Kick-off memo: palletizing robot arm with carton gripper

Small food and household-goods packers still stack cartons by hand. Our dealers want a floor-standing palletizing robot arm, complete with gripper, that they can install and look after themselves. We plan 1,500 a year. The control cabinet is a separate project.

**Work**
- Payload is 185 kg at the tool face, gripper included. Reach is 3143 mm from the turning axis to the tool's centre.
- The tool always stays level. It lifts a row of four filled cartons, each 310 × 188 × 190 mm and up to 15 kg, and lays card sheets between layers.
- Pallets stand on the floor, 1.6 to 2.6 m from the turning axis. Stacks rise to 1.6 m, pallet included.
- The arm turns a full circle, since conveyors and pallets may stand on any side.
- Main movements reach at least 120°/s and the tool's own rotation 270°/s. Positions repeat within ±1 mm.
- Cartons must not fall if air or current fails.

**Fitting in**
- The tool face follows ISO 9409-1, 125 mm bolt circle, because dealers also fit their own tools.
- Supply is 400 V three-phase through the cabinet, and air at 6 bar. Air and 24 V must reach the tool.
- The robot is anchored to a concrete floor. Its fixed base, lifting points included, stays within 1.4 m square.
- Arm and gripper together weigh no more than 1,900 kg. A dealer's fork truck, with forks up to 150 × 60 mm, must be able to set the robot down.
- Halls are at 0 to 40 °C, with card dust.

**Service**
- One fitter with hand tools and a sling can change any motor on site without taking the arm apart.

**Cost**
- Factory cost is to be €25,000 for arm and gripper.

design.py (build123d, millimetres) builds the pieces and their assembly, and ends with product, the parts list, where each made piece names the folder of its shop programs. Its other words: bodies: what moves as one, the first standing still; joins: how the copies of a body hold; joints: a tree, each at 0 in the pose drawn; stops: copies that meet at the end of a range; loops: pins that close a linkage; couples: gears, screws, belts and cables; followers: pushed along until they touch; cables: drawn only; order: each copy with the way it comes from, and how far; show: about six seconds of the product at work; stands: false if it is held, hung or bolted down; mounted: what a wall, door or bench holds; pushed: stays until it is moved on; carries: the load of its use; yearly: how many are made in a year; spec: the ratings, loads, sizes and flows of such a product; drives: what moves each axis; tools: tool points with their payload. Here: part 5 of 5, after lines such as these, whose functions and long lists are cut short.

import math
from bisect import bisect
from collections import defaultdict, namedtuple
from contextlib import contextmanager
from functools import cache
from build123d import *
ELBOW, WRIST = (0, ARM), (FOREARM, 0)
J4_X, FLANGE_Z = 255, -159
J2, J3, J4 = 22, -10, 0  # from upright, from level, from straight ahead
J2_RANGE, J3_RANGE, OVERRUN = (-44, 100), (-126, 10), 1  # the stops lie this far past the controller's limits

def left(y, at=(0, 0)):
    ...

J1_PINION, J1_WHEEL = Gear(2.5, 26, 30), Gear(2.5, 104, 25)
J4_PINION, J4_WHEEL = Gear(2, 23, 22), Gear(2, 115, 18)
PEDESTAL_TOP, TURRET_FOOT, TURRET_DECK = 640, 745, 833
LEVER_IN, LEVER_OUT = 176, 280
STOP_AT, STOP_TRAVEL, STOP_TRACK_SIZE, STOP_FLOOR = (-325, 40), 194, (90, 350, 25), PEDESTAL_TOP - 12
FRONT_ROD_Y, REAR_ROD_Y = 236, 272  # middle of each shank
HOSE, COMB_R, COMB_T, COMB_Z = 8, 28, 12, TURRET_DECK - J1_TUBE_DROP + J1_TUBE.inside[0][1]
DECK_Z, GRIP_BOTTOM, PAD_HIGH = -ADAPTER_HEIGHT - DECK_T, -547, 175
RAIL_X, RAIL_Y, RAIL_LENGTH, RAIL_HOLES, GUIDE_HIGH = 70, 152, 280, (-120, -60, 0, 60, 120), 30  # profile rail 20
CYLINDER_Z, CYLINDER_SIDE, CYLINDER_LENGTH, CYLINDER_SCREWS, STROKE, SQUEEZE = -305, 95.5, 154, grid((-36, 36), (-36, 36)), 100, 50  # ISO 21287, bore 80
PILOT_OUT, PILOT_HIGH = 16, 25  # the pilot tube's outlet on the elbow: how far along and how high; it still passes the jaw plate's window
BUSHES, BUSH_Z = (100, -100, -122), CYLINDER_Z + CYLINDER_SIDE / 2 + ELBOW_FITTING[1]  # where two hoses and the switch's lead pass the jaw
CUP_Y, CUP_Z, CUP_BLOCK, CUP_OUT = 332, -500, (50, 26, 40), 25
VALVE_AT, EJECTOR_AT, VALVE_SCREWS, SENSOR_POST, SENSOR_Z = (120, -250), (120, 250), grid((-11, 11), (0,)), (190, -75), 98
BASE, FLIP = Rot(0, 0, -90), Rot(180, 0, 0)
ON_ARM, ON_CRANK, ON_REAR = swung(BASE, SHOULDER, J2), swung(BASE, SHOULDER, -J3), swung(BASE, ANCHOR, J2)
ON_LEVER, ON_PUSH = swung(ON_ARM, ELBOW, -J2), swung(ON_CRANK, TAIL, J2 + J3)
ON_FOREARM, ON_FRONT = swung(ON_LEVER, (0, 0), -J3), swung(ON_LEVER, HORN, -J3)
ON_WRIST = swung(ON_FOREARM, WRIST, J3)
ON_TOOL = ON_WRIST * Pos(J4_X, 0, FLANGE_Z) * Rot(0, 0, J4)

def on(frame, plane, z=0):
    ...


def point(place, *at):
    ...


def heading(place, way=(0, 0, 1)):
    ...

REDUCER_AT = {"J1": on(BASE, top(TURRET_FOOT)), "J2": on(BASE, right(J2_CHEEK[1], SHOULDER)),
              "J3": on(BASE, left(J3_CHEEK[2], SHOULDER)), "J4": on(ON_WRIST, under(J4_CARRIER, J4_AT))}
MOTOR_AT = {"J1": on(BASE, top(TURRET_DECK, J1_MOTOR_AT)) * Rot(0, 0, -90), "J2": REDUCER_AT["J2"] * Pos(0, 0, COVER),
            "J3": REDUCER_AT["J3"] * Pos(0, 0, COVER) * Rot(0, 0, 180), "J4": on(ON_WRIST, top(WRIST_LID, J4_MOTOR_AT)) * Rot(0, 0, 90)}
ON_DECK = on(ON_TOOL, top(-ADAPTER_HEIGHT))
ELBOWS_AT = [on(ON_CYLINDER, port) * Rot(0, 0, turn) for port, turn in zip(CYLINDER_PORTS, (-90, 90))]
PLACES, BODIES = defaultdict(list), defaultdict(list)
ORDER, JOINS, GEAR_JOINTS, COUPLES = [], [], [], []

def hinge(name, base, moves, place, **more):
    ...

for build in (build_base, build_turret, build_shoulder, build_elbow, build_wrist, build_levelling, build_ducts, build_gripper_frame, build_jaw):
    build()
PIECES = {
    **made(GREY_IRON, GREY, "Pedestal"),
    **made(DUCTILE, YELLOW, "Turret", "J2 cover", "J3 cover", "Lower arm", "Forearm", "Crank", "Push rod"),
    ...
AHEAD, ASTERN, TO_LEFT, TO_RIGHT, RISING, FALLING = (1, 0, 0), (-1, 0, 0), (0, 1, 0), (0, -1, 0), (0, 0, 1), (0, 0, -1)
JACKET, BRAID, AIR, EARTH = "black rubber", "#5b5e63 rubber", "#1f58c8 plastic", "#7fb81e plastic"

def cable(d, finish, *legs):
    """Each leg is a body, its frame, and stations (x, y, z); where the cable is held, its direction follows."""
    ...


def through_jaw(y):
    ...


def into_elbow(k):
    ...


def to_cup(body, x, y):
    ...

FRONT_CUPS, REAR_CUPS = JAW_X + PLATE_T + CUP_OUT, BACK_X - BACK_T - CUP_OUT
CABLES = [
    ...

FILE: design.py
    cable(HOSE, AIR, ("wrist", ON_WRIST, (275, 77, 101, TO_RIGHT), (J4_X, 0, 35, FALLING)),
          ("tool", ON_TOOL, (0, 0, -62, FALLING), (33, 0, -95, AHEAD), (55, 0, -95, AHEAD)), ("tool", ON_DECK, (118, -110, 35), (120, VALVE_AT[1] + 17.5, 11, TO_RIGHT))),
    cable(HOSE, AIR, ("tool", ON_DECK, (100, VALVE_AT[1] + 17.5, 11, TO_LEFT), (100, EJECTOR_AT[1] - 17.5, 11, TO_LEFT))),
    cable(HOSE, AIR, ("tool", ON_DECK, (135, VALVE_AT[1] + 17.5, 11, TO_LEFT), (225, -128, 22)), ("tool", ON_TOOL, (270, 40, -200)), through_jaw(BUSHES[0]),
          ("jaw", ON_TOOL, (35, BUSHES[0] / 2, BUSH_Z, TO_RIGHT)), into_elbow(0)),
    cable(HOSE, AIR, ("tool", ON_DECK, (147, VALVE_AT[1] + 17.5, 11, TO_LEFT), (225, -152, 22)), ("tool", ON_TOOL, (275, -112, -195)), through_jaw(BUSHES[1]), into_elbow(1)),
    cable(4, AIR, ("jaw", ELBOWS_AT[0], (PILOT_OUT, 0, PILOT_HIGH, RISING)), ("jaw", ON_TOOL, (33, 0, BUSH_Z + 34)), ("jaw", ELBOWS_AT[1], (0, 0, PILOT_HIGH, FALLING))),
    cable(HOSE, AIR, ("tool", ON_DECK, (145, EJECTOR_AT[1] - 17.5, 11, TO_RIGHT), (225, 185, 18)), ("tool", ON_TOOL, (262, 200, -230), (190, 295, -335)), to_cup("jaw", FRONT_CUPS, CUP_Y)),
    cable(HOSE, AIR, ("tool", ON_DECK, (86.5, EJECTOR_AT[1] - 8, 11, ASTERN), (40, 185, 11), (72, 0, 8), (68, -250, 11), (95, -385, 18)),
          ("tool", ON_TOOL, (135, -500, -260), (143, -375, -355)), to_cup("jaw", FRONT_CUPS, -CUP_Y)),
    *[cable(HOSE, AIR, ("tool", ON_DECK, (86.5, EJECTOR_AT[1] + y, 11, ASTERN), (-222, over, 24)), ("tool", ON_TOOL, (-265, (over + cup) / 2, -270)), to_cup("tool", REAR_CUPS, cup))
      for y, over, cup in ((12, 280, CUP_Y), (2, 20, -CUP_Y))],
]

ACROSS = left(0).location  # turning about it leans a link forward
product = {
    "name": "Four-axis palletizing robot with plate gripper",
    "yearly": 1500,
    "pieces": PIECES,
    "bodies": dict(BODIES),  # the cartons, which only the pads' friction holds, ride with the tool
    # Screws without a lock nut get medium thread lock; the wrist lid and the J1 tube's flange lie on liquid sealant; neither is listed
    "joins": JOINS,
    "joints": [
        hinge("J1", "pedestal", "turret", REDUCER_AT["J1"], range=[-180, 180]),
        # The controller also keeps 90 + J2 + J3, the angle between the arms, within 21 to 165 degrees; the two ranges are listed as independent
        hinge("J2", "turret", "arm", REDUCER_AT["J2"] * FLIP, range=[end - J2 for end in J2_RANGE], after={"J3": -25 - J3}),
        hinge("J3", "turret", "crank", REDUCER_AT["J3"] * FLIP, range=[end - J3 for end in J3_RANGE], after={"J2": 58 - J2}),
        hinge("elbow", "arm", "forearm", ON_FOREARM * ACROSS),
        hinge("push rod pivot", "crank", "push rod", ON_PUSH * ACROSS),
        hinge("lever pivot", "arm", "lever", on(ON_LEVER, left(LEVER_IN))),
        hinge("rear rod pivot", "turret", "rear rod", on(ON_REAR, left(REAR_ROD_Y))),
        hinge("front rod pivot", "lever", "front rod", on(ON_FRONT, left(FRONT_ROD_Y))),
        hinge("wrist pivot", "forearm", "wrist", ON_WRIST * ACROSS),
        hinge("J4", "wrist", "tool", REDUCER_AT["J4"], range=[-360, 360]),
        {"name": "clamp", "type": "slide", "on": "tool", "moves": "jaw", "at": point(ON_TOOL, RAIL_X, 0, DECK_Z), "axis": heading(ON_TOOL, (1, 0, 0)),
         "range": [-SQUEEZE, STROKE - SQUEEZE]},  # the whole stroke; these cartons stop the jaw half way
        {"name": "stop pin", "type": "slide", "on": "pedestal", "moves": "stop pin", "at": point(BASE, *STOP_AT, PEDESTAL_TOP), "axis": heading(BASE, TO_LEFT),
         "range": [-STOP_TRAVEL / 2, STOP_TRAVEL / 2]},
        *GEAR_JOINTS,
        hinge("J1 rotor", "turret", "J1 rotor", MOTOR_AT["J1"]),
        hinge("J4 rotor", "wrist", "J4 rotor", MOTOR_AT["J4"]),
    ],
    "loops": [{"between": pair, "at": point(place), "axis": heading(place)} for pair, place in (
        (["push rod", "forearm"], on(ON_PUSH, left(0, ELBOW))), (["rear rod", "lever"], on(ON_REAR, left(REAR_ROD_Y, ELBOW))), (["front rod", "wrist"], on(ON_FRONT, left(FRONT_ROD_Y, WRIST))))],
    "couples": sorted(COUPLES, key=lambda couple: "disc" not in couple["follows"]) + [
        {"follows": "J1 rotor", "drive": "J1 input", "ratio": -J1_WHEEL.teeth / J1_PINION.teeth, "between": ["J1 pinion-1", "J1 centre gear-1"]},
        {"follows": "J4 rotor", "drive": "J4 input", "ratio": J4_WHEEL.teeth / J4_PINION.teeth, "between": ["J4 pinion-1", "J4 centre gear-1"]}],
    "followers": [{"joint": "stop pin", "between": ["Stop pin-1", "Turret-1"], "pushed": True}],
    "stops": [{"joint": "stop pin", "at": way * STOP_TRAVEL / 2, "between": ["Stop pin-1", "Stop track-1"]} for way in (-1, 1)],
    # Motors of 40 N m at stall (100 peak) at 160, 200 and 160 to 1, and of 10 N m (30 peak) at 80 to 1, less 15%, or the reducer's own limit if that is lower.
    # "rated" is held for good at low speed; "speed" is the top of a move, at 3730, 4670, 3730 and 4070 rpm, where windings of 1.25 N m/A give back 355 V at most.
    "drives": [
        {"joint": "J1", "by": ["Main motor stator-1", "Main motor rotor-1"], "rated": 4900, "peak": 12000, "speed": 140, "brake": True},
        {"joint": "J2", "by": ["Main motor stator-2", "Main motor rotor-2"], "rated": 6800, "peak": 17000, "speed": 140, "brake": True},
        {"joint": "J3", "by": ["Main motor stator-3", "Main motor rotor-3"], "rated": 4900, "peak": 12000, "speed": 140, "brake": True},
        {"joint": "J4", "by": ["Wrist motor stator-1", "Wrist motor rotor-1"], "rated": 600, "peak": 1500, "speed": 305, "brake": True},
        {"joint": "clamp", "by": ["Cylinder rod-1", "Cylinder body-1"], "rated": 2500, "peak": 2800, "speed": 200}],
    # Supply, from the controller's cabinet, whose stop buttons open the drives' contactors and let the brakes close:
    #   servo amplifiers, 400 V three-phase: J1, J2, J3 32 A at stall and 80 A peak (6 mm2), J4 8 A and 24 A (1.5 mm2); each cable runs unbroken from the first panel socket to its motor
    #   protective earth: a core of each power cable to its motor, and a wire from that socket to a screw of its own on a bare, spot-faced boss of the pedestal
    #   brake outputs, 90 V DC 0.4 A each: two cores of each motor's power cable; on a main motor they lead on to the brake plug
    #   encoder supply, 5 V 0.3 A each, with serial data and thermistor: second panel socket; 6 V from the battery box keeps the counts
    #   tool supply, 24 V DC 1 A, two outputs and two inputs: wrist signal cable, wrist junction, tool cable, terminal board (fused)
    #   the board feeds the clamp's valve and the ejector (0.13 A each), and reads the cylinder and vacuum switches through the sensor block
    #   air, 6 bar: inlet on the panel, hose in the harness, wrist junction, valve, cylinder; on from the valve to ejector, cups and vacuum switch
    #   the valve's coil opens the jaw; its spring and check valves keep the jaw shut if current or air fails
    #   the check valve in the cylinder's closing port, unlocked from the opening port, keeps it shut if a hose tears
    "cables": CABLES,
    "tools": [{"on": "Tool flange-1", "at": point(ON_TOOL), "payload_kg": 185}],
    "carries": [{"on": ["Tool flange-1"], "newtons": 1815}],
    "spec": {"grams": 1530000, "mates": [["Tool flange-1", "PCD 125"]]},
    "stands": False,
    "mounted": ["Pedestal-1"],  # by eight M20 anchors, which belong to the floor
    "order": ORDER,  # each link hangs in a crane's sling until it is pinned; grease and harness have no steps
    "show": [
        {"move": {"J1": -80, "J2": -12, "J3": 8, "J4": 90}, "seconds": 1.4},
        {"move": {"J2": 30, "J3": -34}, "seconds": 1.2},
        {"move": {"clamp": 45}, "seconds": 0.5},
        {"move": {"clamp": 0}, "seconds": 0.5},
        {"move": {"J2": -12, "J3": 8}, "seconds": 1.1},
        {"move": {"J1": 0, "J2": 0, "J3": 0, "J4": 0}, "seconds": 1.3}],
}
